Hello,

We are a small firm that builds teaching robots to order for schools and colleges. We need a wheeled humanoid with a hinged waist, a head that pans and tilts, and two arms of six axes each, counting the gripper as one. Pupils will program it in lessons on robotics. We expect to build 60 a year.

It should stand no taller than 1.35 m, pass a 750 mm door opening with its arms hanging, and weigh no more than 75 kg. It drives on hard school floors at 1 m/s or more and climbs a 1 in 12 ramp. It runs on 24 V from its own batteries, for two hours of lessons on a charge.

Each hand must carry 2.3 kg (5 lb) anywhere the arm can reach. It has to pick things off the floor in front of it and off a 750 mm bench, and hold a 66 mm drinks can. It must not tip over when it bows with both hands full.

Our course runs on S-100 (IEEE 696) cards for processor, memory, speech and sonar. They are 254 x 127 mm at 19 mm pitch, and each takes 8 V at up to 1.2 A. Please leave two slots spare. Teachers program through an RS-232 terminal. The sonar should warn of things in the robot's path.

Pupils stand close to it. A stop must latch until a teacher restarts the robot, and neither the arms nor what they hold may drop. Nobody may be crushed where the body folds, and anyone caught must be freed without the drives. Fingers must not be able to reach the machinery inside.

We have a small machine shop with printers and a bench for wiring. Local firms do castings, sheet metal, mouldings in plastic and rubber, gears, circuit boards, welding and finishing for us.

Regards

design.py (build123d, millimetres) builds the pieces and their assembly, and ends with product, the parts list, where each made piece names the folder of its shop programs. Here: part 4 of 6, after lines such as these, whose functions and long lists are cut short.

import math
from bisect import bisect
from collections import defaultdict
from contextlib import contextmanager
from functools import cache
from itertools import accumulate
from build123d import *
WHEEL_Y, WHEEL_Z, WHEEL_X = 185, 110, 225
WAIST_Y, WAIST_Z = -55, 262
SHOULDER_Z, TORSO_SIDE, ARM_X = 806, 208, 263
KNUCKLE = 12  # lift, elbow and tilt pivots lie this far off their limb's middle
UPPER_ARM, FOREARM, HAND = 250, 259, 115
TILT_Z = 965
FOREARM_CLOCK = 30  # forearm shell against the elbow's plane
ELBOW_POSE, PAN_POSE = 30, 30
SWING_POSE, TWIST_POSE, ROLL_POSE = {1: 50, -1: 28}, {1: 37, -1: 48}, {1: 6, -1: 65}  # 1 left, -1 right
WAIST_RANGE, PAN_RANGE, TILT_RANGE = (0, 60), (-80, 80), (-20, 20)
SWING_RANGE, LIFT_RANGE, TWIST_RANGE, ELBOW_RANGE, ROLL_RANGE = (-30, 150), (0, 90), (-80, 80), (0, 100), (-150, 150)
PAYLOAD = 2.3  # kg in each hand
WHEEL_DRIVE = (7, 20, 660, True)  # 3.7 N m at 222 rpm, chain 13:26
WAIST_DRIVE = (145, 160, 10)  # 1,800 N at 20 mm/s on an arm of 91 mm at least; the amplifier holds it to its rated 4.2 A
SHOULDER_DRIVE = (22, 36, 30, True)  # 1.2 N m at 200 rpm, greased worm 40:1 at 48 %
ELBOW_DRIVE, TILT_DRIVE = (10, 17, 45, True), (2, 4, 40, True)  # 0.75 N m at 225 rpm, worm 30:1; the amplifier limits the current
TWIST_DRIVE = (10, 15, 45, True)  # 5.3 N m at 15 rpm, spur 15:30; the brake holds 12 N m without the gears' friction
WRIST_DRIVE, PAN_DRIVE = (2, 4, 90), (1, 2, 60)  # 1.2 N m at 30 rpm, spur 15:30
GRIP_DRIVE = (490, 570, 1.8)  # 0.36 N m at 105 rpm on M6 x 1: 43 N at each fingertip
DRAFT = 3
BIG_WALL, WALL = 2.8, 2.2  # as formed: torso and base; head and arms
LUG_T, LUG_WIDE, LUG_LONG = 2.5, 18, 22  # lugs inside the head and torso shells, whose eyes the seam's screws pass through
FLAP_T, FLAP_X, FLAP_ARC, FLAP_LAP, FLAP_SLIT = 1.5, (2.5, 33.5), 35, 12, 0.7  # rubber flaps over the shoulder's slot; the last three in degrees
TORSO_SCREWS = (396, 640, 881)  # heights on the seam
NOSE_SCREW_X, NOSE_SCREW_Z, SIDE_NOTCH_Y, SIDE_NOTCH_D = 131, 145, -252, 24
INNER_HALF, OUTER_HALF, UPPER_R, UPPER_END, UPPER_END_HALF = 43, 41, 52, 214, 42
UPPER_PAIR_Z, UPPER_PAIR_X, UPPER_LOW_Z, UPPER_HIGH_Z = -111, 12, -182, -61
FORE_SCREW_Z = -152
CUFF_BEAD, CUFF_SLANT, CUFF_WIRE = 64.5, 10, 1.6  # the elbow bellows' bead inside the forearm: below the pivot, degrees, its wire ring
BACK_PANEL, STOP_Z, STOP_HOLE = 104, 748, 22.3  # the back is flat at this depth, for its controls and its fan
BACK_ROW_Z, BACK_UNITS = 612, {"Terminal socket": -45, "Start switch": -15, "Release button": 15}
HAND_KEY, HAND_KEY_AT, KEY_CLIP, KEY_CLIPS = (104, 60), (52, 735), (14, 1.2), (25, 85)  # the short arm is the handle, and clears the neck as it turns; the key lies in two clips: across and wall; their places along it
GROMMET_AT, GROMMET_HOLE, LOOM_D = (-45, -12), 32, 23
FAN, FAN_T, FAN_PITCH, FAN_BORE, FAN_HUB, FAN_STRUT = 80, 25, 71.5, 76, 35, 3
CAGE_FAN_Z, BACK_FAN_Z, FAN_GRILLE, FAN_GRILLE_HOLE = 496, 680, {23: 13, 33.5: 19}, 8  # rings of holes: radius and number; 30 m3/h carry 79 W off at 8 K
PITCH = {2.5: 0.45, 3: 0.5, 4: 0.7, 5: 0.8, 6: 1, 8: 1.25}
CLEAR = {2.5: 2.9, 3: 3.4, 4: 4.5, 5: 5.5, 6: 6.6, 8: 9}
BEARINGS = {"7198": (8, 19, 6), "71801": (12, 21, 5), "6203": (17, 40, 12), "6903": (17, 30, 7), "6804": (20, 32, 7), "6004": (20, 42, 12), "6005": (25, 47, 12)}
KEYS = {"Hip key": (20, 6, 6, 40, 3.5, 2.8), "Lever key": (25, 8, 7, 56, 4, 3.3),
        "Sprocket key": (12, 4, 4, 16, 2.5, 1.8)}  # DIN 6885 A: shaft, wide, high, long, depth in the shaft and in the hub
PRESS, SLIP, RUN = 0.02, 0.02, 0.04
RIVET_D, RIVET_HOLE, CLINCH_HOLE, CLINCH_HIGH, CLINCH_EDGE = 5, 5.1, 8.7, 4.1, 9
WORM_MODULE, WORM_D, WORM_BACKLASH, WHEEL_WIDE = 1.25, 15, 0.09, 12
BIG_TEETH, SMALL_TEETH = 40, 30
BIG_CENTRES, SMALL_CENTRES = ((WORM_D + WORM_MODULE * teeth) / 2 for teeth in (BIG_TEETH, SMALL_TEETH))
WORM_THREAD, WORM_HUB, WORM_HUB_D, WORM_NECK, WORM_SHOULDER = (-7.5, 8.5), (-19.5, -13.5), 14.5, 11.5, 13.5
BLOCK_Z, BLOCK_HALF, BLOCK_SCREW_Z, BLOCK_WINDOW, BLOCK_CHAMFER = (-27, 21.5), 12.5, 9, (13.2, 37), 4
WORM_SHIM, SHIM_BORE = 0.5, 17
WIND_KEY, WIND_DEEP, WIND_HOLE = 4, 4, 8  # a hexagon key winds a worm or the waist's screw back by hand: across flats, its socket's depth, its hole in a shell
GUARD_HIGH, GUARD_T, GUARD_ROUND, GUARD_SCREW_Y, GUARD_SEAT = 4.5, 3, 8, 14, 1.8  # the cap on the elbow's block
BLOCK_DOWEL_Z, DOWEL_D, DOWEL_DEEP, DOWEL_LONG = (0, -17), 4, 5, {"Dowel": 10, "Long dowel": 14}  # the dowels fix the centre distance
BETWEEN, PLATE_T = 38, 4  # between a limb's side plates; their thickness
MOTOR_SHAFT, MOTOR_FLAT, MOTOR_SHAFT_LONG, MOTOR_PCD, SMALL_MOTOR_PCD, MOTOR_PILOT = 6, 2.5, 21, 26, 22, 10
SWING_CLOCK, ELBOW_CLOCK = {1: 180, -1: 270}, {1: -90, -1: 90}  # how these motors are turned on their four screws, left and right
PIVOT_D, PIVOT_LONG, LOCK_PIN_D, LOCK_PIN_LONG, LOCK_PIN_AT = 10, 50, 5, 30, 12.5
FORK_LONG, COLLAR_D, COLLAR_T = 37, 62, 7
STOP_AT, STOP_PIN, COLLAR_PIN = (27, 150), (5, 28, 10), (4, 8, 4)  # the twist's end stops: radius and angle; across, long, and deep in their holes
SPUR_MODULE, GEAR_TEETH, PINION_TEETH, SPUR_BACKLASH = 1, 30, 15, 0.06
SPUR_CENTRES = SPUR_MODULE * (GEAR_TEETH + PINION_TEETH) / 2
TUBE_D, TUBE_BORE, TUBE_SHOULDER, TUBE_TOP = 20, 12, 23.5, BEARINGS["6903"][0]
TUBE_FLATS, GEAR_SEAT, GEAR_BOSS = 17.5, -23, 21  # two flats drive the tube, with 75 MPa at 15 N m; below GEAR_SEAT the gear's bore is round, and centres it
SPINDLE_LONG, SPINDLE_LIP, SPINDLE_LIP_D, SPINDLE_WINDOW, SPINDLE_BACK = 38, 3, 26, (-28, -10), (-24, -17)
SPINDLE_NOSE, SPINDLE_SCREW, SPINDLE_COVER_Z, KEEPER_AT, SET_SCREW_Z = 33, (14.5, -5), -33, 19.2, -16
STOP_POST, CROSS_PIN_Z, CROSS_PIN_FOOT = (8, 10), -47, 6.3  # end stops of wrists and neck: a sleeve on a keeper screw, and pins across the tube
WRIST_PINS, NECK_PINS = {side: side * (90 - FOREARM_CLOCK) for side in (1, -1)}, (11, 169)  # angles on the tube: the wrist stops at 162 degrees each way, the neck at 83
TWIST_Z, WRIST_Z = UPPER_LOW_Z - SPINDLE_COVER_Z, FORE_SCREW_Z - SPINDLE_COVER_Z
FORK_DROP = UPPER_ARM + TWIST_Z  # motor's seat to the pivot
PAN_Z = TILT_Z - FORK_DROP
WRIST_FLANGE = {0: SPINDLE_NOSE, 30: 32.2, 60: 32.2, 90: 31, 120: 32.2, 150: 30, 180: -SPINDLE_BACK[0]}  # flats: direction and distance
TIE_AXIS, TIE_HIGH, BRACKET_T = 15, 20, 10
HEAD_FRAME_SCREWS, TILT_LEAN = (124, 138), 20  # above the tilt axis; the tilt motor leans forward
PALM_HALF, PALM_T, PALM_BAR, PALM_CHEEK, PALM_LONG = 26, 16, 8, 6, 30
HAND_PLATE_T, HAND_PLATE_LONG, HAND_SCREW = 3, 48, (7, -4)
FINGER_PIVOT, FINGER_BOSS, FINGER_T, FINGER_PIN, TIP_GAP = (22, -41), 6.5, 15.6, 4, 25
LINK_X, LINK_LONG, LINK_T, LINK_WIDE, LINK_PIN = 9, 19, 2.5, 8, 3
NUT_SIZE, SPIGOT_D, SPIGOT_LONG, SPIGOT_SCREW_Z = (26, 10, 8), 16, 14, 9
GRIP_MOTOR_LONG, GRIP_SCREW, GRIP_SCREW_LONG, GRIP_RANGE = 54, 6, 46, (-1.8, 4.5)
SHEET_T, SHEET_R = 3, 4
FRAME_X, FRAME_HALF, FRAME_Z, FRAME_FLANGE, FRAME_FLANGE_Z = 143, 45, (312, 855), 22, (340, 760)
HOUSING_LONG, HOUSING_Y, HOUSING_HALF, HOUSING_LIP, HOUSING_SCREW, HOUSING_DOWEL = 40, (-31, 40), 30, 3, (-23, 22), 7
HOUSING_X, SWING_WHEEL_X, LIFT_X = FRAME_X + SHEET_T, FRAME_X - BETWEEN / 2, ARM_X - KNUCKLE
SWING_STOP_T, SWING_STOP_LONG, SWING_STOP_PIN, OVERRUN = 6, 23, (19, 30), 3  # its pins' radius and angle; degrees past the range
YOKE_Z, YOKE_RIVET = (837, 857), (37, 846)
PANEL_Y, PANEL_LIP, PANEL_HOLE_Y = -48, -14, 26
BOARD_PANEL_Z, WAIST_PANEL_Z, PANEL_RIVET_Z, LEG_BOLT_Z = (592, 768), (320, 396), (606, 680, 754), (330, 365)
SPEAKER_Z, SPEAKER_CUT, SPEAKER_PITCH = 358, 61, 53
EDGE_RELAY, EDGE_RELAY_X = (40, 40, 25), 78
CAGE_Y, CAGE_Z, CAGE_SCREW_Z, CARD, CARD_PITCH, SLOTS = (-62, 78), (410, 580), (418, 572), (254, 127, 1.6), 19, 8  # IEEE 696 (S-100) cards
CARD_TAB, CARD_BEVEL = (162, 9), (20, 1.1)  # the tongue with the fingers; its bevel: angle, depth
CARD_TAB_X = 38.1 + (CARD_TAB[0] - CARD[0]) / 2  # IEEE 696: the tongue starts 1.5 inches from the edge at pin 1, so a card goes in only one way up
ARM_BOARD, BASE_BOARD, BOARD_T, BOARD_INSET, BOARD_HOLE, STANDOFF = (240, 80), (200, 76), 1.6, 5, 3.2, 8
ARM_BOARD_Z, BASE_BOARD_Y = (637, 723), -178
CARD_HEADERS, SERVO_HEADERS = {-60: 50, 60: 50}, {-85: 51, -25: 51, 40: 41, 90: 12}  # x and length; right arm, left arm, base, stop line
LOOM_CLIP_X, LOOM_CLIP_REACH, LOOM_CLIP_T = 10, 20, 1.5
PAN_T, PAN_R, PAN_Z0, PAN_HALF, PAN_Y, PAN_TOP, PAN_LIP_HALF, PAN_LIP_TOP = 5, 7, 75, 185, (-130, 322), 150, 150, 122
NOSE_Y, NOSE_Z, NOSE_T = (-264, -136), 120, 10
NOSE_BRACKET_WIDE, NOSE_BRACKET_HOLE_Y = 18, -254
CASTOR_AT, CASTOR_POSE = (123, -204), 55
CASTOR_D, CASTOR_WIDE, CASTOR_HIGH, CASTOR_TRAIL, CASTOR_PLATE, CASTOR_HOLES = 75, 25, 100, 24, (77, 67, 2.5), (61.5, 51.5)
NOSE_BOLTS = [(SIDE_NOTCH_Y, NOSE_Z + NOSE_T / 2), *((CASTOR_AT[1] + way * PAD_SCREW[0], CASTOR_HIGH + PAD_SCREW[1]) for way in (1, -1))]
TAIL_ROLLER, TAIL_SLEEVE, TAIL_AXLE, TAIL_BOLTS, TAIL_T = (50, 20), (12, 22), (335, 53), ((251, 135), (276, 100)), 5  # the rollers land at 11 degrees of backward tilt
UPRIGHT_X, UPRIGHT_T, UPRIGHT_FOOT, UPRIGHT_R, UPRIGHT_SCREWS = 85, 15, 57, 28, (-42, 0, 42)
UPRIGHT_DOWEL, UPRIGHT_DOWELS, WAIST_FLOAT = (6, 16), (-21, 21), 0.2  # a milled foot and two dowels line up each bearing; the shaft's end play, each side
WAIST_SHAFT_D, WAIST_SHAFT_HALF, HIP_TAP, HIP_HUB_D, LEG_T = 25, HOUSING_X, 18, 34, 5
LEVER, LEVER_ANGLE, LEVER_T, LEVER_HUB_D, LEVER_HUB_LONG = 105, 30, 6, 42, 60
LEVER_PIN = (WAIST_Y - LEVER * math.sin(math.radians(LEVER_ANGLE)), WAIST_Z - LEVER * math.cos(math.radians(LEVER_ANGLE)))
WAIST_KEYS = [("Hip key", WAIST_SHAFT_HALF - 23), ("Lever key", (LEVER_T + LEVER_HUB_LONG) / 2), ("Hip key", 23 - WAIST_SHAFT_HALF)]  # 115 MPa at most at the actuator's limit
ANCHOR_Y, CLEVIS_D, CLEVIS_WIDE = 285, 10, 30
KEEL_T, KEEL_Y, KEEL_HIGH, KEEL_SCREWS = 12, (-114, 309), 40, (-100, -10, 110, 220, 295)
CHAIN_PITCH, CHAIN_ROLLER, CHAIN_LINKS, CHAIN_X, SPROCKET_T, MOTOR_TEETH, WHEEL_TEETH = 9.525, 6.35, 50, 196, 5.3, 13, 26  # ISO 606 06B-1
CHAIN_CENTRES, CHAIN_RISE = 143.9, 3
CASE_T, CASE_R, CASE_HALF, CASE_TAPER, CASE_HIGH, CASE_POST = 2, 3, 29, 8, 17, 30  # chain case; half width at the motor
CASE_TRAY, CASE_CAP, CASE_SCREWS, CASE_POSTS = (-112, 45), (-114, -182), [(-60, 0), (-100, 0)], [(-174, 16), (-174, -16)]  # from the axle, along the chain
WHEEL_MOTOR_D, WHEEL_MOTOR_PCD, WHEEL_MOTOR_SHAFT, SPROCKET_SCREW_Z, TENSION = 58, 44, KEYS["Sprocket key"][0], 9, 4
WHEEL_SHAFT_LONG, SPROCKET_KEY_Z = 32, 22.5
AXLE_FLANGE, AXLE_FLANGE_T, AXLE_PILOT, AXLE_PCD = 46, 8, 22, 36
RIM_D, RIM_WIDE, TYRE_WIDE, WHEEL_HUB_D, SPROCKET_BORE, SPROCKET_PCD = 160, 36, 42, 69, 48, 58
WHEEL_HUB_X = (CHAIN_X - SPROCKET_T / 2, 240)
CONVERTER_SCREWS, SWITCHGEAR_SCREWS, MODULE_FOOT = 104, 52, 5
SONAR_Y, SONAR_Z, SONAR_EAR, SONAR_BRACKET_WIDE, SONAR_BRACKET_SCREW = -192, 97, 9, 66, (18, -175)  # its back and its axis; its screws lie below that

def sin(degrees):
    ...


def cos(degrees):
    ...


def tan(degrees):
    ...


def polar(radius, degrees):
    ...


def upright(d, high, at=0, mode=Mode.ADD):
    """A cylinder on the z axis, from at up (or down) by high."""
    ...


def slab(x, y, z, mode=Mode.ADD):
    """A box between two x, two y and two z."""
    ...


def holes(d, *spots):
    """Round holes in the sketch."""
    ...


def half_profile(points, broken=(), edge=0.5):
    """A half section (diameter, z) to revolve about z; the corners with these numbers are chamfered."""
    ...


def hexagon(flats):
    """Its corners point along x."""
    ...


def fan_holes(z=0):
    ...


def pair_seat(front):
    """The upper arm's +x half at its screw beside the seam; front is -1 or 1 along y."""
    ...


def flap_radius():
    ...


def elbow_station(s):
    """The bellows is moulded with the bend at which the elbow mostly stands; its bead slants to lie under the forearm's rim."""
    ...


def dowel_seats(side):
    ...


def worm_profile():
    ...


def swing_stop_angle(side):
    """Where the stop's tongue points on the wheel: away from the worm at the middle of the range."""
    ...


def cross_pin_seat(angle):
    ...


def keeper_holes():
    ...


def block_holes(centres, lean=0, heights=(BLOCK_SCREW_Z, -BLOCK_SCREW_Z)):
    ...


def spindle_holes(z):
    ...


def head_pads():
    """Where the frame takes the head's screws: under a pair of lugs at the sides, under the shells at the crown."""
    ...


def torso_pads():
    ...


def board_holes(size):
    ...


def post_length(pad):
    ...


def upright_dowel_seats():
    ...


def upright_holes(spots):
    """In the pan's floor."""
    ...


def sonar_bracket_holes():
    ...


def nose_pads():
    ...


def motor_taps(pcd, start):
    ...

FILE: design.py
def make_key_clip():
    """Its jaws stand a little closer than the key, which lies along x, is wide."""
    (across, wall), half = KEY_CLIP, WIND_KEY / cos(30) / 2 - 0.05
    with BuildPart() as clip:
        slab((-across / 2, across / 2), (-across / 2, across / 2), (0, wall))
        slab((-across / 4, across / 4), (-half - wall, half + wall), (wall, 2 * wall + WIND_KEY))
        with BuildSketch(Plane.YZ), Locations((0, wall + WIND_KEY / 2)):
            add(hexagon(WIND_KEY - 0.06))
            Rectangle(0.9 * WIND_KEY, WIND_KEY, align=(Align.CENTER, Align.MIN))
        extrude(amount=across, both=True, mode=Mode.SUBTRACT)
    return clip.part


def make_loom_clip():
    """A cushioned P-clip on z = 0, with its screw at the origin and the loom along y."""
    radius = LOOM_D / 2 + LOOM_CLIP_T
    with BuildPart() as clip:
        with BuildSketch(Plane.XZ):
            with Locations((LOOM_CLIP_REACH, 0)):
                Rectangle(LOOM_CLIP_REACH + 6, LOOM_CLIP_T, align=(Align.MAX, Align.MIN))
            with Locations((LOOM_CLIP_REACH, radius)):
                Circle(radius)
                Circle(LOOM_D / 2, mode=Mode.SUBTRACT)
        extrude(amount=6, both=True)
        Hole(CLEAR[4] / 2)
    return clip.part


def make_loudspeaker():
    with BuildPart() as speaker:
        with BuildSketch():
            RectangleRounded(66, 66, 7)
            with GridLocations(SPEAKER_PITCH, SPEAKER_PITCH, 2, 2):
                Circle(1.8, mode=Mode.SUBTRACT)
        extrude(amount=2)
        revolve(half_profile([(0, -33), (45, -33), (45, -19), (34, -19), (60, 0), (0, 0)]), Axis.Z)
        revolve(half_profile([(0, -7), (16, -10), (56, 2), (0, 2)]), Axis.Z, mode=Mode.SUBTRACT)
    return speaker.part


def make_fan_frame():
    """It blows toward -z."""
    with BuildPart() as frame:
        with BuildSketch():
            RectangleRounded(FAN, FAN, 4)
            holes(FAN_BORE, (0, 0))
            holes(CLEAR[4], *fan_holes())
        extrude(amount=FAN_T)
        with BuildSketch():
            Circle(FAN_HUB / 2)
            Rectangle(FAN, FAN_STRUT + 1)
            Rectangle(FAN_STRUT + 1, FAN)
        extrude(amount=FAN_STRUT)
        upright(8, FAN_T - 8)
        upright(11, -2, FAN_T - 8)  # the clip that keeps the rotor on
    return frame.part


def make_fan_rotor():
    low, high = FAN_STRUT + 0.1, FAN_T - 0.5
    with BuildPart() as rotor:
        upright(FAN_HUB, high - low, low)
        with Locations((0, 0, (low + high) / 2)), PolarLocations((FAN_HUB + FAN_BORE) / 4 - 2.5, 7):
            Box((FAN_BORE - FAN_HUB) / 2, 19, 1, rotation=(50, 0, 0))
        upright(8.1, FAN_T - 7.9, mode=Mode.SUBTRACT)
        upright(11.2, -2.2, FAN_T - 7.9, Mode.SUBTRACT)
    return rotor.part


def make_hand_key():
    """The short arm runs down from the origin, the long one along x."""
    (long, short), bend_r = HAND_KEY, 1.5 * WIND_KEY
    with BuildPart() as key:
        with BuildLine(Plane.XZ):
            FilletPolyline((0, WIND_KEY / 2 - short), (0, 0), (long - WIND_KEY / 2, 0), radius=bend_r)
        sweep(Plane.XY.offset(WIND_KEY / 2 - short) * hexagon(WIND_KEY))
    return key.part


def slot_heights():
    return [sum(CAGE_Z) / 2 + (k - (SLOTS - 1) / 2) * CARD_PITCH for k in range(SLOTS)]


def loom_clip_seat():
    """Under the cage's rear rail."""
    return Plane((LOOM_CLIP_X, PANEL_HOLE_Y, CAGE_SCREW_Z[0] - 4), (0, 1, 0), (0, 0, -1)).location


def motherboard_slab(mode=Mode.ADD):
    """Its ends lie in grooves of the cage's sides."""
    slab((1 - FRAME_X, FRAME_X - 1), (CAGE_Y[0] + 1, CAGE_Y[0] + 3), (CAGE_Z[0] + 3, CAGE_Z[1] - 3), mode)


def make_card_cage():
    with BuildPart() as cage:
        slab((-FRAME_X, FRAME_X), CAGE_Y, CAGE_Z)
        slab((2 - FRAME_X, FRAME_X - 2), CAGE_Y, CAGE_Z, Mode.SUBTRACT)
        motherboard_slab(Mode.SUBTRACT)
        for z in CAGE_SCREW_Z:  # rails
            with Locations((0, PANEL_HOLE_Y, z), (0, -PANEL_HOLE_Y, z)):
                Box(2 * FRAME_X, 10, 8)
        with Locations(*[(0, 0, z) for z in slot_heights()]):
            for side in (1, -1):  # card guides
                slab((side * (CARD[0] / 2 - 3), side * FRAME_X), (CAGE_Y[0] + 25, CAGE_Y[1]), (-2, 3.6))
                slab((side * (CARD[0] / 2 - 3), side * (CARD[0] / 2 + 0.3)), (CAGE_Y[0] + 25, CAGE_Y[1]), (-0.1, CARD[2] + 0.2), Mode.SUBTRACT)
        with BuildSketch(Plane.YZ), Locations(*[(0, z + (CARD_PITCH + CARD[2]) / 2) for z in slot_heights()[1:-2]]):  # the air's way between the cards
            SlotOverall(FAN, CARD_PITCH - 7)
        extrude(amount=FRAME_X, both=True, mode=Mode.SUBTRACT)
        with Locations(*[Plane((side * FRAME_X, y, z), z_dir=(side, 0, 0)) for side in (1, -1) for y in (PANEL_HOLE_Y, -PANEL_HOLE_Y) for z in CAGE_SCREW_Z]):
            upright(5, -12, mode=Mode.SUBTRACT)
        with Locations(loom_clip_seat()):
            upright(4, -8, mode=Mode.SUBTRACT)
    return cage.part


def make_motherboard():
    """It closes the cage's front, with an edge connector for each slot."""
    front, tab = CAGE_Y[0], CARD_TAB[0] / 2
    with BuildPart() as board:
        motherboard_slab()
        with Locations(*[(CARD_TAB_X, 0, z) for z in slot_heights()]):
            slab((-tab - 5, tab + 5), (front + 3, front + 18), (-4, CARD[2] + 4))
            slab((-tab, tab), (front + 10, front + 18), (0, CARD[2]), Mode.SUBTRACT)
    return board.part


CARDS = {"Processor card": ((50, 15), 4, 4), "Memory card": ((8, 20), 16, 4), "Speech card": ((35, 15), 5, 3), "Sonar card": ((20, 8), 6, 3)}  # those that are bought; their chips: size, across, rows
CARD_STACK = ("Processor card", "Memory card", "Servo card", "Speech card", "Sonar card")


def make_servo_card():
    """An S-100 card; its fingers start at y = 0."""
    (wide, deep), (angle, bevel) = CARD_TAB, CARD_BEVEL
    with BuildPart() as card:
        with BuildSketch() as outline:
            with Locations((CARD_TAB_X, 0)):
                Rectangle(wide, deep, align=(Align.CENTER, Align.MIN))
            with Locations((0, deep)):
                Rectangle(*CARD[:2], align=(Align.CENTER, Align.MIN))
            fillet(outline.vertices().group_by(Axis.Y)[1].sort_by(Axis.X)[1:3], 1)
        extrude(amount=CARD[2])
        nose = card.faces().sort_by(Axis.Y)[0]
        chamfer(nose.edges().filter_by(Axis.X), bevel * tan(angle), bevel, reference=nose)
    return card.part


def make_card(chip, across, rows):
    """A bought card, of the same outline."""
    board = make_servo_card()
    with BuildPart() as card:
        add(board)
        with Locations((0, 66, CARD[2] + 2)), GridLocations(225 / across, 100 / rows, across, rows):
            Box(*chip, 4)
        for x, long in CARD_HEADERS.items():
            with Locations((x, CARD[1] + 4, CARD[2] + 4)):
                Box(long, 9, 8)
    return card.part


# ================================================================ putting it together
PLACES, BODIES, ORDER = defaultdict(list), defaultdict(list, base=[]), [[]]
GROUPS, JOINS, JOINTS, COUPLES, LOOPS, DRIVES, BENDS, LIMBS, FOLLOWERS, TOOLS, CABLES = ([] for _ in range(11))
X, Y, Z = Vector(1, 0, 0), Vector(0, 1, 0), Vector(0, 0, 1)
SIDES, BOTH, WORLD = {1: "left", -1: "right"}, (1, -1), Location()


def point(frame, at=(0, 0, 0)):
    return [round(v, 3) for v in (frame * Pos(*at)).position]


def heading(frame, way):
    return [round(v, 6) for v in (frame * Pos(way)).position - frame.position]


def facing(at, z_dir, x_dir=None):
    return Plane(at, x_dir=x_dir, z_dir=z_dir).location


def lay(piece, body, *places):
    """Gives copies of a piece their places and their body, and returns their names."""
    names = [f"{piece}-{len(PLACES[piece]) + k + 1}" for k in range(len(places))]
    PLACES[piece] += places
    BODIES[body] += names
    return names


def bring(names, frame, *moves):
    """The next step of assembly: the copies come in along moves, given from their place outward in a frame."""
    way = {"path": [heading(frame, move) for move in moves]} if len(moves) > 1 else {"from": heading(frame, moves[0].normalized()), "travel": round(moves[0].length)} if moves else {}
    ORDER[-1].append({"put": names, **way})


def put(piece, body, place, *moves, **joins):
    """Lays one copy and brings it in along moves in its own frame; joins say what it is pressed, glued or welded to."""
    name, = lay(piece, body, place)
    bring([name], place, *moves)
    JOINS.extend([name, other, how] for how, other in joins.items())
    return name


def fasten(piece, body, places, travel=30):
    """Screws, nuts or rivets that all go in along the same way. A screw without a lock nut gets medium threadlocker."""
    bring(lay(piece, body, *places), places[0], Z * travel)


def cover_screws(kind, body, *pads):
    """A screw with its captive washer on each of the frame's pads."""
    for pad in pads:
        bring(lay(f"{kind} screw", body, pad) + lay(f"{kind} washer", body, pad), pad, Z * 25)


@contextmanager
def aside(name, frame, *moves):
    """What is put within is built on the bench, and then brought in as one."""
    ORDER.append([])
    yield
    GROUPS.append({"group": name, "steps": ORDER.pop()})
    bring([f"@{name}"], frame, *moves)


def bearing(size, housing, housed_in, turns_with, place, *moves):
    """A ball bearing, pressed into its housing if one is named. Returns the inner ring."""
    rings = lay(f"Bearing {size} outer ring", housed_in, place) + lay(f"Bearing {size} inner ring", turns_with, place)
    bring(rings, place, *moves)
    if housing:
        JOINS.append([rings[0], housing, "press"])
    return rings[1]


def motor(kind, body, rotor, place, angle, *moves):
    unit = lay(kind, body, place) + lay(f"{kind} shaft", rotor, place * Rot(0, 0, angle))
    bring(unit, place, *moves)
    joint(rotor, body, rotor, place, Z)
    return unit


def joint(name, on, moves, frame, axis, span=None, pose=0, kind="hinge", **more):
    """span is the whole range, of which the robot as drawn has taken up pose."""
    JOINTS.append({"name": name, "type": kind, "on": on, "moves": moves, "at": point(frame), "axis": heading(frame, axis), **({"range": [end - pose for end in span]} if span else {}), **more})


def drive(name, unit, rating):
    DRIVES.append({"joint": name, "by": unit, **dict(zip(("rated", "peak", "speed", "brake"), rating))})


def key_place(key, z):
    return facing((KEYS[key][0] / 2 - KEYS[key][4], 0, z), X, Z)


def worm_unit(name, kind, body, frame, angle, *moves, faces=BOTH, dowel="Dowel", clock=0):
    """Motor, worm and block, with dowels in the faces that it is screwed on by; the motor is turned by clock on its screws. Returns the motor's two parts and the worm."""
    rotor, turned = f"{name} worm", frame * Rot(0, 0, angle)
    with aside(f"{name} drive", frame, *moves):
        block = put("Worm block", body, frame)
        for seat in (seat for side in faces for seat in dowel_seats(side)):
            put(dowel, body, frame * seat.offset(-DOWEL_DEEP).location, Z * 20, press=block)
        far = bearing("7198", block, body, rotor, frame * Pos(0, 0, WORM_SHOULDER), Z * -60)
        with aside(f"{name} motor", frame, Z * -60):
            worm = put("Worm", rotor, turned, press=far)
            JOINS.append([bearing("71801", None, body, rotor, frame * Pos(0, 0, worm_profile()[0][1]), Z * -20), worm, "press"])
            put("Worm shim", body, frame * Pos(0, 0, worm_profile()[0][1] - WORM_SHIM), Z * -20)
            unit = motor(kind, body, rotor, frame * Pos(0, 0, BLOCK_Z[0]) * Rot(0, 0, clock), angle - clock, Z * -30)
            put("Set screw M4", rotor, turned * facing((MOTOR_FLAT + 4, 0, sum(WORM_HUB) / 2), X), Z * 20)
        fasten("Worm motor screw", body, [frame * Pos(*spot, BLOCK_Z[1]) for spot in motor_taps(MOTOR_PCD, 45)], 65)
    return unit, worm


def plate_screws(body, knuckle, side, big, small):
    seat = lambda x, z: knuckle * facing((x, side * (BETWEEN / 2 + PLATE_T), z), Y * side)
    fasten("Button screw M5", body, [seat(*spot) for spot in big])
    fasten("Button screw M4", body, [seat(*spot) for spot in small])


def side_plates(piece, body, knuckle, big, small, cover_blocks=False):
    for side in BOTH:
        with aside(f"{body} plate {'AB'[side < 0]}", knuckle, Y * side * 8, X * -90):
            plate = put(piece, body, knuckle * facing((0, side * (BETWEEN + PLATE_T) / 2 + PLATE_T / 2, 0), -Y, X))
            put("Pivot bush", body, knuckle * facing((0, side * BETWEEN / 2, 0), Y * -side), Z * 20, press=plate)
            if cover_blocks:
                put("Cover block", body, knuckle * Pos(KNUCKLE, 0) * Rot(0, 0, 90 - 90 * side), Y * 20)
                put("Button screw M5", body, knuckle * facing((KNUCKLE, side * BETWEEN / 2, UPPER_PAIR_Z), Y * -side), Z * 30)
        plate_screws(body, knuckle, side, big, small)


def pinned_wheel(piece, body, knuckle, fork_, pin_at):
    """A worm wheel in a fork's slot, locked to it by a pin."""
    wheel = put(piece, body, knuckle * Rot(90, 0, 0), Vector(polar(-60, pin_at)))
    put("Lock pin", body, knuckle * Rot(90, 0, 0) * Pos(*polar(LOCK_PIN_AT, pin_at), -LOCK_PIN_LONG / 2), Z * 60, press=fork_)
    return wheel


def pivot_pin(body, knuckle, fork_):
    put("Pivot pin", body, knuckle * facing((0, -PIVOT_LONG / 2, 0), Y), Z * 80, press=fork_)


def spindle(name, block, kind, tube, body, turning, frame, angle, rating, cross_pins=(), plate=None):
    """A tube in two bearings, turned by a gear motor through a spur pair. Pins across the tube stop it, or else pins in its collar. Returns the tube."""
    rotor, pinion_angle, turned = f"{name} pinion", -angle * GEAR_TEETH / PINION_TEETH % (360 / PINION_TEETH), frame * Rot(0, 0, angle)
    geared, shaft = turned * Rot(0, 0, 180 * (sin(angle) > 0)), frame * Pos(SPUR_CENTRES, 0)
    small_gear, pcd = ("Twist pinion", MOTOR_PCD) if kind == "Twist motor" else ("Pinion", SMALL_MOTOR_PCD)
    block = put(block, body, frame)
    bearing("6903", block, body, turning, frame * Pos(0, 0, SPINDLE_WINDOW[1]), Z * -50)  # in through the larger seat
    bearing("6804", block, body, turning, frame * Pos(0, 0, -SPINDLE_LONG), Z * -20)
    put("Gear spacer", turning, frame * Pos(0, 0, BEARINGS["6804"][2] - SPINDLE_LONG), Z * 8, X * 70)
    bring(gear := lay("Spur gear", turning, geared), frame, X * 70)
    bring(pinion := lay(small_gear, rotor, shaft * Rot(0, 0, pinion_angle)), frame, X * 40)
    put(f"{small_gear} pin", body, shaft * Pos(0, 0, -SPINDLE_LONG), Z * -30, press=block)
    put("Circlip 17", turning, frame * Rot(0, 0, -90) * Pos(0, 0, 0.05 - SPINDLE_LIP), Z * 20)  # laid in its pocket with its lugs clear of the motor; pliers spread it as the tube comes up
    unit = motor(kind, body, rotor, shaft * Rot(180, 0, 0), 180 - pinion_angle, Z * -30)
    fasten(f"{kind} screw", body, [shaft * facing((0, way * pcd / 2, SPINDLE_WINDOW[1]), -Z) for way in BOTH], 55)
    put("Set screw M4", rotor, shaft * Rot(0, 0, pinion_angle) * facing(((MOTOR_SHAFT - SLIP) / 2 + 4, 0, SET_SCREW_Z), X), Z * 30)
    if plate:
        put(plate, body, frame * Pos(0, 0, -SPINDLE_LONG - SHEET_T), Z * -20)
    keepers = [frame * facing((*spot, -SPINDLE_LONG - SHEET_T * bool(plate)), -Z) for spot in keeper_holes()]
    if cross_pins:
        put("Stop post", body, post := keepers.pop(), Z * 20)
        put("Neck stop screw" if plate else "Wrist stop screw", body, post * Pos(0, 0, STOP_POST[1]), Z * 30)
    else:
        put("Stop pin", body, frame * facing((*polar(*STOP_AT), STOP_PIN[2] - SPINDLE_LONG), -Z), Z * 20, press=block)
    fasten("Yoke screw" if plate else "Keeper screw", body, keepers)
    with aside(f"{name} tube", turned, Z * -50):
        tube = put(tube, turning, turned)
        for at in cross_pins:
            put("Long dowel", turning, turned * cross_pin_seat(at).offset(CROSS_PIN_FOOT).location, Z * 20, press=tube)
        for way in () if cross_pins else BOTH:
            put("Collar pin", turning, turned * Pos(*polar(way * STOP_AT[0], STOP_AT[1]), FORK_LONG + COLLAR_T - FORK_DROP - COLLAR_PIN[2]), Z * 20, press=tube)
    put("Set screw M5", turning, geared * facing((0, (TUBE_FLATS - SLIP) / 2 + 5, SET_SCREW_Z), Y), Z * 45)
    COUPLES.append({"follows": rotor, "drive": name, "ratio": GEAR_TEETH / PINION_TEETH, "between": pinion + gear})
    drive(name, unit, rating)
    return tube


def worm_couple(name, unit, worm, wheel, ratio, rating):
    COUPLES.append({"follows": f"{name} worm", "drive": name, "ratio": ratio, "between": [worm, wheel]})
    drive(name, unit, rating)


def gripper(name, frame):
    hand, nut, nut_z = f"{name} hand", f"{name} grip nut", FINGER_PIVOT[1] + LINK_LONG
    across = lambda x, y, z: facing((x, y, z), -Y, X)
    palm = put("Palm", hand, frame)
    unit = motor("Grip motor", hand, f"{name} grip spindle", frame * Pos(0, 0, SPIGOT_LONG), 0, Z * 60)
    with aside(f"{name} fingers", frame, Z * -40):
        block = put("Grip nut", nut, frame * Pos(0, 0, nut_z))
        joint(f"{name} grip", hand, nut, frame * Pos(0, 0, nut_z), -Z, GRIP_RANGE, kind="slide")
        for which, half in (("thumb", frame), ("finger", frame * Rot(0, 0, 180))):
            finger, link, face = f"{name} {which}", f"{name} {which} link", NUT_SIZE[1] / 2 + 0.1 + LINK_T
            claw = put("Finger", finger, half, Z * -30)
            put("Finger pad", finger, half, X * -8, glue=claw)
            put("Grip link", link, half * across(LINK_X, face, FINGER_PIVOT[1]), Z * -20)
            put("Link pin", nut, half * across(LINK_X, face + 0.1, nut_z), Z * -25, press=block)
            put("Link pin", finger, half * across(LINK_X, face + 0.1, FINGER_PIVOT[1]), Z * -25, press=claw)
            joint(finger, hand, finger, half * Pos(FINGER_PIVOT[0], 0, FINGER_PIVOT[1]), -Y)
            joint(link, nut, link, half * Pos(LINK_X, face - LINK_T / 2, nut_z), Y)
            LOOPS.append({"between": [link, finger], "at": point(half, (LINK_X, face - LINK_T / 2, FINGER_PIVOT[1])), "axis": heading(half, Y)})
    for half in (frame, frame * Rot(0, 0, 180)):
        face = PALM_T / 2 + HAND_PLATE_T
        plate = put("Hand plate", hand, half * across(0, face, 0), Z * -20)
        fasten("Hand screw", hand, [half * facing((way * HAND_SCREW[0], face, HAND_SCREW[1]), Y) for way in BOTH])
    for way in BOTH:
        put("Finger pin", hand, frame * across(way * FINGER_PIVOT[0], face, FINGER_PIVOT[1]), Z * 35, press=plate)
    COUPLES.append({"follows": f"{name} grip spindle", "drive": f"{name} grip", "ratio": 360 / PITCH[GRIP_SCREW], "between": [unit[1], block]})
    drive(f"{name} grip", unit, GRIP_DRIVE)
    TOOLS.append({"on": palm, "at": point(frame, (0, 0, 25 - HAND)), "payload_kg": PAYLOAD})


def arm_frames(side):
    """The upper arm (x outward), the elbow's fork and the forearm (x back), the forearm's shells, and the hand."""
    swing = Pos(side * ARM_X, 0, SHOULDER_Z) * Rot(-SWING_POSE[side], 0, 0)
    elbow = swing * Rot(0, 0, 90 - side * TWIST_POSE[side]) * Pos(0, 0, -UPPER_ARM)
    fore = elbow * Pos(-KNUCKLE, 0) * Rot(0, ELBOW_POSE, 0) * Pos(KNUCKLE, 0)
    shells = fore * Rot(0, 0, side * FOREARM_CLOCK - 90)
    return swing * Rot(0, 0, 90 - 90 * side), elbow, fore, shells, shells * Pos(0, 0, -FOREARM) * Rot(0, 0, side * ROLL_POSE[side])


def forearm(side):
    """The forearm's frame with the elbow's drive, the wrist and the gripper."""
    name, (_, _, fore, _, wrist) = SIDES[side], arm_frames(side)
    body, hand, knuckle, seat = f"{name} forearm", f"{name} hand", fore * Pos(-KNUCKLE, 0), fore * Pos(0, 0, WRIST_Z) * Rot(0, 0, 180)
    angle = (side * (FOREARM_CLOCK + ROLL_POSE[side]) + 90) % 180 - 180
    with aside(f"{name} forearm frame", knuckle, X * 90):
        spindle(f"{name} wrist", "Wrist block", "Small motor", "Wrist tube", body, hand, seat, angle, WRIST_DRIVE, [WRIST_PINS[side]])
        joint(f"{name} wrist", body, hand, seat, Z, ROLL_RANGE, side * ROLL_POSE[side])
        with aside(f"{name} gripper", wrist, Z * -80):
            gripper(name, wrist)
        for way in BOTH:
            put("Palm screw", hand, wrist * facing((way * TUBE_SHOULDER / 2, 0, SPIGOT_SCREW_Z), X * way), Z * 40)
        put("Set screw M4", hand, seat * Rot(0, 0, angle) * facing((0, (SPIGOT_D - RUN) / 2 + 4, SPIGOT_LONG + 10 - FOREARM - WRIST_Z), Y), Z * 40)
        unit, worm = worm_unit(f"{name} elbow", "Elbow motor", body, knuckle * Pos(SMALL_CENTRES, 0), -SMALL_TEETH * ELBOW_POSE, X * 60, clock=ELBOW_CLOCK[side])
        side_plates("Forearm plate", body, knuckle, block_holes(SMALL_CENTRES), spindle_holes(WRIST_Z))
        put("Elbow guard", body, cap := knuckle * Pos(SMALL_CENTRES, 0, BLOCK_Z[1]), Z * 20)
        fasten("Board screw", body, [cap * Pos(0, way * GUARD_SCREW_Y, GUARD_SEAT) for way in BOTH])
    return unit, worm


def flap_lip(flap, place, stub):
    """The free part of a shoulder flap, which the shaft folds up at the slot's edge."""
    name, root = f"lip of {flap.lower()}", 90 + FLAP_ARC - FLAP_LAP / 2 - math.degrees(math.asin((BETWEEN / 2 - 0.5) / flap_radius()))
    y, z = polar(flap_radius(), root)
    LIMBS.append({"name": name, "of": flap, "box": [[-UPPER_R, -UPPER_R, 0], [UPPER_R, round(y, 3), UPPER_R]], "at": point(place, (0, y, z)), "axis": heading(place, -X), "range": [0, 80]})
    FOLLOWERS.append({"joint": name, "between": [name, stub], "toward": -1})


def arm_shells(side, stub, fork_):
    name, (upper, elbow, _, shells, _) = SIDES[side], arm_frames(side)
    arm, fore, inner = f"{name} upper arm", f"{name} forearm", upper * Rot(0, 0, 180)
    bring(bellows := lay("Elbow bellows", f"{name} elbow fork", elbow * Rot(0, 0, -90)), shells, Z * -440)  # stretched over the hand and the forearm's frame
    ORDER[-1].append({"put": (clamp := lay("Cuff clamp", f"{name} elbow fork", elbow * Pos(0, 0, FORK_LONG + COLLAR_T))), "in_place": "opened"})
    JOINS.extend([[*clamp, *bellows, "clamp"], [*bellows, fork_, "press"]])
    ORDER[-1].append({"put": lay("Cuff ring", fore, elbow * Rot(0, 0, -90) * elbow_station(-CUFF_BEAD)), "in_place": "opened"})
    with aside(f"{name} forearm cover", shells, X * 60):
        put("Forearm seam bead", fore, shells, X * -20, glue=put("Forearm left half", fore, shells))
    put("Forearm right half", fore, shells, X * -60)
    cover_screws("Arm cover", fore, *(shells * facing((way * WRIST_FLANGE[90 - FOREARM_CLOCK], 0, FORE_SCREW_Z), X * way) for way in BOTH))
    with aside(f"{name} arm cover", upper, X * 60):
        put("Arm seam bead", arm, upper, X * -20, glue=put("Outer arm shell", arm, upper))
    with aside(f"{name} inner cover", inner, X * 170):
        shell = put("Inner arm shell", arm, inner)
        for way in BOTH:
            seat = Pos(sum(FLAP_X) / 2 - flap_radius() * sin(DRAFT), 0) * Rot(way * (FLAP_LAP / 2 - FLAP_ARC), 0, 0) * Rot(0, DRAFT, 0) * Rot(0, 0, 90 - 90 * way)
            flap_lip(put("Shoulder flap", arm, inner * seat, Z * -10, X * -50 * way, glue=shell), inner * seat, stub)
    cover_screws("Arm cover", arm, *(half * pair_seat(way).offset(-WALL).location for half in (upper, inner) for way in BOTH), upper * facing((OUTER_HALF - WALL, 0, UPPER_LOW_Z), X),
                 *(inner * facing((INNER_HALF - WALL, 0, z), X) for z in (UPPER_LOW_Z, UPPER_HIGH_Z)))

def arm(side):
    name, (upper, elbow, fore, _, _) = SIDES[side], arm_frames(side)
    shoulder, body, turning = f"{name} shoulder", f"{name} upper arm", f"{name} elbow fork"
    knuckle, hinge, seat = upper * Pos(-KNUCKLE, 0), elbow * Pos(-KNUCKLE, 0), upper * Pos(0, 0, TWIST_Z) * Rot(0, 0, 180)
    shaft, tie, wheel_z = knuckle * Rot(0, -90, 0), WALL - INNER_HALF, LIFT_X - SWING_WHEEL_X
    joint(f"{name} swing", "torso", shoulder, Pos(side * HOUSING_X, 0, SHOULDER_Z), -X, SWING_RANGE, SWING_POSE[side])
    joint(f"{name} lift", shoulder, body, knuckle, -Y, LIFT_RANGE)
    joint(f"{name} twist", body, turning, seat, Z, TWIST_RANGE, -side * TWIST_POSE[side])
    joint(f"{name} elbow", turning, f"{name} forearm", hinge, Y, ELBOW_RANGE, ELBOW_POSE,
          flexes=f"Elbow bellows-{1 + (side < 0)}")  # the pivot pin bears the load; the bellows is fast to fork and forearm, and flexes between them
    swing = worm_unit(f"{name} swing", "Worm motor", "torso", Pos(side * SWING_WHEEL_X, BIG_CENTRES, SHOULDER_Z) * Rot(0, 0, 90), BIG_TEETH * SWING_POSE[side], Y * 11 * side, X * 90,
                      faces=[-side], dowel="Long dowel", clock=SWING_CLOCK[side])
    fasten("Housing screw", "torso", [facing((side * (HOUSING_X + HOUSING_LONG), y, SHOULDER_Z + z), X * side) for y, z in block_holes(BIG_CENTRES)], 60)
    with aside(f"{name} swing wheel", WORLD, Y * -7.2, X * -4 * side, Y * -90):
        hub = shaft * facing((0, 0, wheel_z), -Z, Y)
        wheel, tongue = put("Swing wheel", shoulder, hub), hub * Rot(0, 0, swing_stop_angle(side)) * Pos(0, 0, WHEEL_WIDE / 2)
        stop = put("Swing stop", shoulder, tongue, Z * 30)
        for way in BOTH:
            pin = put("Long dowel", shoulder, tongue * Pos(*polar(SWING_STOP_PIN[0], way * SWING_STOP_PIN[1]), SWING_STOP_T - DOWEL_LONG["Long dowel"]), Z * 40, press=wheel)
            JOINS.append([pin, stop, "press"])
    worm_couple(f"{name} swing", *swing, wheel, BIG_TEETH, SHOULDER_DRIVE)
    put("Shoulder ring", "torso", facing((side * TORSO_SIDE, 0, SHOULDER_Z), X * side), Z * 80)
    with aside(f"{name} arm", upper, X * 160):
        fork_ = spindle(f"{name} twist", "Twist block", "Twist motor", "Twist fork", body, turning, seat, 90 * side - 180 - side * TWIST_POSE[side], TWIST_DRIVE)
        elbow_wheel = pinned_wheel("Elbow wheel", turning, hinge, fork_, 90)
        lift = worm_unit(f"{name} lift", "Worm motor", body, knuckle * Pos(BIG_CENTRES, 0), 0, X * 60)
        put("Arm bridge", body, upper * facing((tie, 0, UPPER_HIGH_Z), -X, Y), Z * 40)
        side_plates("Upper arm plate", body, knuckle, block_holes(BIG_CENTRES), [*spindle_holes(TWIST_Z), (KNUCKLE + tie + TIE_AXIS, UPPER_HIGH_Z)], cover_blocks=True)
        with aside(f"{name} shoulder shaft", knuckle, X * -70):
            stub = put("Shoulder shaft", shoulder, shaft)
            worm_couple(f"{name} lift", *lift, pinned_wheel("Lift wheel", shoulder, knuckle, stub, 180), BIG_TEETH, SHOULDER_DRIVE)
        pivot_pin(shoulder, knuckle, stub)
        worm_couple(f"{name} elbow", *forearm(side), elbow_wheel, -SMALL_TEETH, ELBOW_DRIVE)
        pivot_pin(turning, hinge, fork_)
        arm_shells(side, stub, fork_)
    put("Circlip 20", shoulder, shaft * Pos(0, 0, wheel_z + WHEEL_WIDE / 2 + 0.15), Z * 20)


def head():
    seat, front = facing((0, 0, PAN_Z), -Z, X), Rot(0, 0, PAN_POSE)
    knuckle = front * facing((0, -KNUCKLE, TILT_Z), -Z, Y)
    joint("pan", "torso", "neck", seat, Z, PAN_RANGE, -PAN_POSE)
    joint("tilt", "neck", "head", knuckle, Y, TILT_RANGE)
    wheel = pinned_wheel("Elbow wheel", "neck", knuckle, "Twist fork-1", 90)
    put("Neck bellows", "torso", WORLD, Z * 100, press="Neck plate-1")  # its top fold is pressed down to put in the pivot pin
    with aside("head frame", knuckle * Rot(0, TILT_LEAN, 0), X * 8, Z * -100):
        worm_couple("tilt", *worm_unit("tilt", "Elbow motor", "head", knuckle * Rot(0, TILT_LEAN, 0) * Pos(SMALL_CENTRES, 0), -SMALL_TEETH * TILT_LEAN), wheel, -SMALL_TEETH, TILT_DRIVE)
        put("Head frame", "head", front, Z * 120)
        side_plates("Head plate", "head", knuckle, block_holes(SMALL_CENTRES, TILT_LEAN), [(KNUCKLE, -z) for z in HEAD_FRAME_SCREWS])
    pivot_pin("neck", knuckle, "Twist fork-1")


def lugs(shell, body, half, form, *pads):
    """Cements a lug into a front or rear shell for each of the frame's pads; their x points to the rear."""
    for pad in pads:
        put(f"{half} {form} lug", body, pad * Pos(0, 0, 2 * LUG_T) * Rot(0, 0, 180 * (half == "Front")), Z * -3, X * -40, glue=shell)


def head_shells():
    front = Rot(0, 0, PAN_POSE)
    *sides, crown = (front * pad.location for pad in head_pads())
    with aside("face", front, Y * -120):
        face = put("Face shell", "head", front)
        put("Visor", "head", front, Y * 110, glue=face)
        lugs(face, "head", "Front", "dome", *sides)
    with aside("skull", front, Y * 120):
        skull = put("Rear head shell", "head", front * Rot(0, 0, 180))
        put("Head seam bead", "head", front, Y * -20, glue=skull)
        lugs(skull, "head", "Rear", "dome", *sides)
    cover_screws("Head cover", "head", *sides)
    cover_screws("Cover", "head", crown)
    BENDS.extend(["Neck bellows-1", shell] for shell in (face, skull))


def amplifier(piece, body, size, frame):
    """A board on its standoffs; the frame lies on the metal that carries it."""
    fasten("Standoff", body, [frame * Pos(*spot) for spot in board_holes(size)])
    put(piece, body, frame * Pos(0, 0, STANDOFF), Z * 60)
    fasten("Board screw", body, [frame * Pos(*spot, STANDOFF + BOARD_T) for spot in board_holes(size)])


def fan(name, place, *moves):
    bring(lay("Fan", "torso", place) + lay("Fan rotor", name, place), place, *moves)
    joint(name, "torso", name, place, Z)


def cage_fan_seat():
    """It blows across the cards, from the left."""
    return facing((HOUSING_X, 0, CAGE_FAN_Z), X, Y)


def back_fan_seat():
    """It draws the air in at the waist and up past cage and amplifiers, and blows it out behind."""
    return facing((0, BACK_PANEL - BIG_WALL, BACK_FAN_Z), -Y, X)


def torso_side(side):
    housing = facing((side * HOUSING_X, 0, SHOULDER_Z), X * side, Y)
    wide, shoulder = BEARINGS["6005"][2], f"{SIDES[side]} shoulder"
    inside, outside = (lambda y, z: facing((side * FRAME_X, y, z), X * -side)), (lambda y, z: facing((side * HOUSING_X, y, z), X * side))
    with aside(f"{SIDES[side]} side", housing, Z * 60):
        case = put("Shoulder housing", "torso", housing)
        bearing("6005", case, "torso", shoulder, housing * Pos(0, 0, HOUSING_LONG - HOUSING_LIP - wide), Z * -50)
        put("Shoulder spacer", "torso", housing * Pos(0, 0, wide + 0.1), Z * -40)
        bearing("6005", case, "torso", shoulder, housing * Pos(0, 0, 0.1), Z * -30)
        put("Side frame", "torso", Rot(0, 0, 90 - 90 * side), X * -40)
        fasten("Button screw M5", "torso", [inside(HOUSING_SCREW[0], SHOULDER_Z + way * HOUSING_SCREW[1]) for way in BOTH])
        for post, z in zip(("Cover post", "Upper cover post"), TORSO_SCREWS):
            put(post, "torso", outside(0, z), Z * 30)
        fasten("Button screw M6", "torso", [inside(0, z) for z in TORSO_SCREWS[:2]])
    fasten("Rivet", "torso", [*(outside(way * YOKE_RIVET[0], YOKE_RIVET[1]) for way in BOTH), *(outside(-PANEL_HOLE_Y, z) for z in PANEL_RIVET_Z)], 60)
    fasten("Button screw M5", "torso", [outside(way * PANEL_HOLE_Y, z) for way in BOTH for z in CAGE_SCREW_Z])


def panel(z):
    return facing((0, PANEL_Y + SHEET_T, z), Y, -X)


def relay_seat():
    return panel(SPEAKER_Z) * Pos(-EDGE_RELAY_X, 0)


def torso():
    with aside("torso frame", WORLD, Z * 120):
        spindle("pan", "Wrist block", "Small motor", "Twist fork", "torso", "neck", facing((0, 0, PAN_Z), -Z, X), -90 - PAN_POSE, PAN_DRIVE, NECK_PINS, "Neck plate")
        for pad in torso_pads()[4:]:
            put("Tie bar", "torso", pad.location, Z * 40)
        for side in BOTH:
            put("Shoulder yoke", "torso", Rot(0, 0, 90 - 90 * side), Y * 50)
            spots = [*((way * SPINDLE_SCREW[0], 0, PAN_Z - SPINDLE_SCREW[1]) for way in BOTH), *(pad.offset(-TIE_AXIS).origin for pad in torso_pads()[4:])]
            fasten("Yoke screw", "torso", [facing((x, side * (BETWEEN / 2 + SHEET_T), z), Y * side) for x, _, z in spots])
        with aside("amplifier panel", WORLD, Y * -60):
            put("Board panel", "torso", WORLD)
            for z in ARM_BOARD_Z:
                amplifier("Arm amplifier", "torso", ARM_BOARD, panel(z))
        bring(lay("Card cage", "torso", WORLD) + (sockets := lay("Motherboard", "torso", WORLD)), WORLD, Y * 160)
        put("Loom clip", "torso", loom_clip_seat(), Z * 30)
        put("Yoke screw", "torso", loom_clip_seat() * Pos(0, 0, LOOM_CLIP_T), Z * 30)
        for card, z in zip(CARD_STACK, slot_heights()[1:]):
            put(card, "torso", Pos(0, CAGE_Y[0] + 10, z), Y * 150, press=sockets[0])  # gripped by the spring contacts of its edge connector
        for side in BOTH:
            torso_side(side)
        fan("cage fan", cage_fan_seat(), Z * 40)
        fasten("Cage fan screw", "torso", [cage_fan_seat() * Pos(*spot, FAN_T) for spot in fan_holes()], 50)
    with aside("speaker panel", WORLD, Y * -90):
        put("Waist panel", "torso", WORLD)
        put("Loudspeaker", "torso", panel(SPEAKER_Z), Z * 70)
        fasten("Board screw", "torso", [panel(SPEAKER_Z) * Pos(a * SPEAKER_PITCH / 2, b * SPEAKER_PITCH / 2, 2) for a in BOTH for b in BOTH])
        put("Edge relay", "torso", relay_seat(), Z * 50)
        fasten("Button screw M4", "torso", [relay_seat() * Pos(way * SWITCHGEAR_SCREWS / 2, 0, MODULE_FOOT) for way in BOTH], 50)
    for side in BOTH:
        fasten("Leg bolt", "torso", [facing((side * (HOUSING_X + LEG_T), way * PANEL_HOLE_Y, z), X * side) for way in BOTH for z in LEG_BOLT_Z], 60)
        fasten("Lock nut", "torso", [facing((side * (FRAME_X - SHEET_T * (way < 0)), way * PANEL_HOLE_Y, z), X * -side) for way in BOTH for z in LEG_BOLT_Z])


def torso_shells():
    pads = {"flank": [facing((side * (HOUSING_X + post_length(pad)), 0, z), X * side, Y) for pad, z in zip(torso_pads()[:4:2], TORSO_SCREWS) for side in BOTH],
            "dome": [pad.location for pad in torso_pads()[4:]]}
    on_back = lambda z, x=0: facing((x, BACK_PANEL, z), Y, -Z)
    with aside("chest", WORLD, Y * -62, Z * 1020):
        chest = put("Chest shell", "torso", WORLD)
        put("Chest safety edge", "torso", WORLD, Y * 110, glue=chest)
        put("Torso seam bead", "torso", WORLD, Y * 20, glue=chest)
        for form, seats in pads.items():
            lugs(chest, "torso", "Front", form, *seats)
    with aside("back", WORLD, Y * 140):
        back = put("Back shell", "torso", Rot(0, 0, 180))
        for form, seats in pads.items():
            lugs(back, "torso", "Rear", form, *seats)
        put("Stop button", "torso", on_back(STOP_Z), Z * 30)
        put("Stop contacts", "torso", on_back(STOP_Z), Z * -110)
        for piece, x in BACK_UNITS.items():
            put(piece, "torso", on_back(BACK_ROW_Z, x), Z * 40)
            put("Panel nut", "torso", on_back(BACK_ROW_Z, x) * Pos(0, 0, -BIG_WALL) * Rot(180, 0, 0), Z * 110)
        fan("back fan", back_fan_seat(), Z * 110)
        fasten("Back fan screw", "torso", [on_back(z, x) for x, z in fan_holes(BACK_FAN_Z)], 50)
        fasten("Fan nut", "torso", [back_fan_seat() * Pos(*spot, FAN_T) for spot in fan_holes()], 90)
        key = on_back(*HAND_KEY_AT[::-1])
        clips = [put("Key clip", "torso", key * Pos(along, 0), Z * 20, glue=back) for along in KEY_CLIPS]
        hand_key = put("Hand key", "torso", key * Pos(0, 0, KEY_CLIP[1] + WIND_KEY / 2) * Rot(-90, 0, 0), X * -110)  # its handle points away from the stop button
        JOINS.extend([clip, hand_key, "clamp"] for clip in clips)
        put("Back safety edge", "torso", Rot(0, 0, 180), Y * 110, glue=back)
    cover_screws("Torso cover", "torso", *pads["flank"], *pads["dome"])


def waist_frame(side=1, x=0):
    """z along the waist's axis, outward; x up, toward the keys."""
    return facing((side * x, WAIST_Y, WAIST_Z), X * side, Z)


def waist():
    axis, anchor = waist_frame(), facing((0, ANCHOR_Y, LEVER_PIN[1]), -Y, -Z)
    eye = anchor * Pos(0, 0, ANCHOR_Y - LEVER_PIN[0])
    put("Keel", "base", facing((-KEEL_T / 2, 0, 0), X, Y), Y * 120)
    fasten("Chassis screw M6", "base", [facing((0, y, PAN_Z0), -Z) for y in KEEL_SCREWS])
    bring(unit := lay("Waist actuator", "actuator", anchor) + lay("Actuator rod", "actuator rod", eye), WORLD, Z * 120)
    with aside("waist", WORLD, Z * 200):
        put("Waist shaft", "torso", axis)
        put("Lever key", "torso", axis * key_place(*WAIST_KEYS[1]), Z * 20)
        with aside("lever", axis, Z * -220):
            put("Waist lever", "torso", axis * Pos(0, 0, -LEVER_T / 2) * Rot(0, 0, 180 - LEVER_ANGLE), Z * -20, weld=put("Lever hub", "torso", axis * Pos(0, 0, LEVER_T / 2)))
        put("Set screw M5", "torso", axis * key_place("Lever key", LEVER_T / 2 + LEVER_HUB_LONG - 12) * Pos(0, 0, KEYS["Lever key"][2] + 5), Z * 100)
        for side in BOTH:
            post = facing((side * UPRIGHT_X, WAIST_Y, WAIST_Z), X * side, Y * side)
            bearing("6004", stand := put("Waist upright", "base", post, Z * 70), "base", "torso", post * Pos(0, 0, UPRIGHT_T - BEARINGS["6004"][2]), Z * 70)
            for seat in upright_dowel_seats():
                put("Upright dowel", "base", post * seat.offset(PAN_T - UPRIGHT_DOWEL[1]).location, Z * 20, press=stand)
    fasten("Upright screw", "base", [facing((*spot, PAN_Z0), -Z) for spot in upright_holes(UPRIGHT_SCREWS)])
    for body, frame in (("actuator", anchor), ("actuator rod", eye)):
        put("Clevis screw", body, frame * facing((0, -CLEVIS_WIDE / 2, 0), Y), Z * 48)
        put("Clevis nut", body, frame * facing((0, -CLEVIS_WIDE / 2, 0), -Y), Z * 25)
    joint("waist", "base", "torso", axis, Z, WAIST_RANGE)
    joint("actuator", "base", "actuator", anchor, Y)
    joint("actuator rod", "actuator", "actuator rod", eye, Z, kind="slide")
    LOOPS.append({"between": ["actuator rod", "torso"], "at": point(eye), "axis": [1, 0, 0]})
    drive("waist", unit, WAIST_DRIVE)


def drive_wheel(side):
    wheel, rotor = f"{SIDES[side]} wheel", f"{SIDES[side]} wheel motor"
    axle = facing((0, WHEEL_Y, WHEEL_Z), X * side, Y * side)
    hub = facing((0, WHEEL_Y, WHEEL_Z), X * side, (0, *polar(1, -CHAIN_RISE)))
    seat = facing(point(hub, (-CHAIN_CENTRES, 0, PAN_HALF - PAN_T)), X * side, Y * side)
    put("Stub axle", "base", axle, Z * -80, Y * 90)
    fasten("Button screw M6", "base", [axle * Pos(*polar(AXLE_PCD / 2, 90 + 120 * k), PAN_HALF) for k in range(3)], 80)
    unit = motor("Wheel motor", "base", rotor, seat, 90 + side * (90 - CHAIN_RISE), Z * -34, Y * 150)
    fasten("Wheel motor screw", "base", [seat * Pos(*spot, PAN_T) for spot in motor_taps(WHEEL_MOTOR_PCD, 0)[:3]], 50)
    sprocket = hub * Pos(-CHAIN_CENTRES, 0, CHAIN_X) * Rot(0, 0, 180)
    put("Sprocket key", rotor, sprocket * key_place("Sprocket key", PAN_HALF - PAN_T + SPROCKET_KEY_Z - CHAIN_X), Z * 20)
    small = put("Motor sprocket", rotor, sprocket, Z * 40)
    put("Set screw M5", rotor, sprocket * key_place("Sprocket key", SPROCKET_SCREW_Z) * Pos(0, 0, KEYS["Sprocket key"][2] + 5), Z * 30)
    put("Chain tray", "base", hub * Pos(0, 0, PAN_HALF), Z * 70)
    fasten("Yoke screw", "base", [hub * Pos(*spot, PAN_HALF + CASE_T) for spot in CASE_SCREWS])
    with aside(wheel, axle, Z * 70):
        centre = put("Wheel centre", wheel, hub)
        for z, way in ((WHEEL_HUB_X[0], -1), (WHEEL_HUB_X[1] - BEARINGS["6203"][2], 1)):
            bearing("6203", centre, wheel, "base", hub * Pos(0, 0, z), Z * way * 30)
        put("Tyre", wheel, hub * Pos(0, 0, WHEEL_X), Z * 60, press=centre)
        big = put("Wheel sprocket", wheel, hub * Pos(0, 0, CHAIN_X), Z * -20)
        fasten("Button screw M5", wheel, [hub * facing((*spot, WHEEL_HUB_X[0]), -Z) for spot in motor_taps(SPROCKET_PCD, 0)])
    put("Circlip 17", "base", axle * Pos(0, 0, WHEEL_HUB_X[1] + 0.15), Z * 20)
    chain, = lay("Chain", "base", hub * Pos(0, 0, CHAIN_X))
    ORDER[-1].append({"put": [chain], "in_place": "opened"})
    fasten("Cap standoff", "base", [hub * Pos(*spot, PAN_HALF) for spot in CASE_POSTS])
    put("Chain cap", "base", hub * facing((0, 0, PAN_HALF + CASE_POST + CASE_T), -Z, X), Z * -40)
    fasten("Board screw", "base", [hub * Pos(*spot, PAN_HALF + CASE_POST + CASE_T) for spot in CASE_POSTS])
    joint(wheel, "base", wheel, Pos(side * WHEEL_X, WHEEL_Y, WHEEL_Z), X)
    COUPLES.append({"follows": rotor, "drive": wheel, "between": [small, big], "belt": chain})
    drive(wheel, unit, WHEEL_DRIVE)


def castor(side):
    name, top = f"{SIDES[side]} castor", Pos(side * CASTOR_AT[0], CASTOR_AT[1], CASTOR_HIGH)
    swivel, spots = top * Rot(0, 0, CASTOR_POSE), [(a * CASTOR_HOLES[0] / 2, b * CASTOR_HOLES[1] / 2) for a in BOTH for b in BOTH]
    axle = swivel * facing((CASTOR_TRAIL, 0, CASTOR_D / 2 - CASTOR_HIGH), Y)
    put("Castor pad", "base", top * Rot(0, 0, 90 - 90 * side), Z * -40)
    bring(lay("Castor plate", "base", top) + lay("Castor fork", name, swivel) + lay("Castor wheel", f"{name} wheel", axle), WORLD, Z * -40)
    fasten("Castor bolt", "base", [top * Pos(*spot, NOSE_Z + NOSE_T - CASTOR_HIGH) for spot in spots], 50)
    for x, y in spots:
        bring(lay("Lock nut", "base", top * facing((x, y, -CASTOR_PLATE[2]), -Z, X)), WORLD, Z * -9, X * math.copysign(25, x), Z * -60)
    joint(name, "base", name, swivel, Z)
    joint(f"{name} wheel", name, f"{name} wheel", axle, Z)


def tail_roller(side):
    """Catches the robot if a hard start, or a stop in reverse, lifts its castors."""
    name, axle = f"{SIDES[side]} tail roller", facing((side * (PAN_HALF + TAIL_T), *TAIL_AXLE), X * side)
    put("Tail arm", "base", facing((side * (PAN_HALF + TAIL_T / 2) - TAIL_T / 2, 0, 0), X, Y), Z * side * 30)
    fasten("Leg bolt", "base", [facing((side * (PAN_HALF + TAIL_T), *spot), X * side) for spot in TAIL_BOLTS])
    fasten("Lock nut", "base", [facing((side * (PAN_HALF - PAN_T), *spot), X * -side) for spot in TAIL_BOLTS])
    with aside(name, axle, Z * 40):
        bring(lay("Tail sleeve", "base", axle) + lay("Tail roller", name, axle * Pos(0, 0, (TAIL_SLEEVE[1] - TAIL_ROLLER[1]) / 2)), axle)
        put("Tail axle", "base", axle * Pos(0, 0, TAIL_SLEEVE[1]), Z * 50)
    put("Clevis nut", "base", axle * facing((0, 0, -TAIL_T), -Z), Z * 20)
    joint(name, "base", name, axle, Z)


def nose():
    """Castors, sonar and base amplifier. It goes in from below, as one."""
    sonar = facing((0, SONAR_Y, SONAR_Z - SONAR_EAR), -Y, -X)
    with aside("nose", WORLD, Z * -160):
        put("Nose plate", "base", WORLD)
        for side, pad in zip(BOTH, nose_pads()):
            castor(side)
            with aside(f"{SIDES[side]} nose bracket", WORLD, Z * 30):
                put("Clinch nut", "base", pad.offset(-CLINCH_HIGH).location, Z * 20, press=put("Nose bracket", "base", Pos(side * NOSE_SCREW_X, 0)))
            put("Button screw M5", "base", Pos(side * NOSE_SCREW_X, NOSE_BRACKET_HOLE_Y, NOSE_Z + NOSE_T + SHEET_T), Z * 40)
        put("Sonar bracket", "base", WORLD, Z * -40)
        fasten("Button screw M4", "base", [facing((*spot, NOSE_Z - SHEET_T), -Z) for spot in sonar_bracket_holes()], 60)
        put("Sonar", "base", sonar, Z * 100)
        fasten("Button screw M4", "base", [sonar * Pos(way * SWITCHGEAR_SCREWS / 2, 0, MODULE_FOOT) for way in BOTH], 80)
        amplifier("Base amplifier", "base", BASE_BOARD, Pos(0, BASE_BOARD_Y, NOSE_Z + NOSE_T))
    for side in BOTH:
        fasten("Chassis screw M6", "base", [facing((side * PAN_HALF, *spot), X * side) for spot in NOSE_BOLTS], 50)


def tail_nuts():
    return [facing((side * NOSE_SCREW_X, PAN_Y[1], NOSE_SCREW_Z), Y) for side in BOTH]
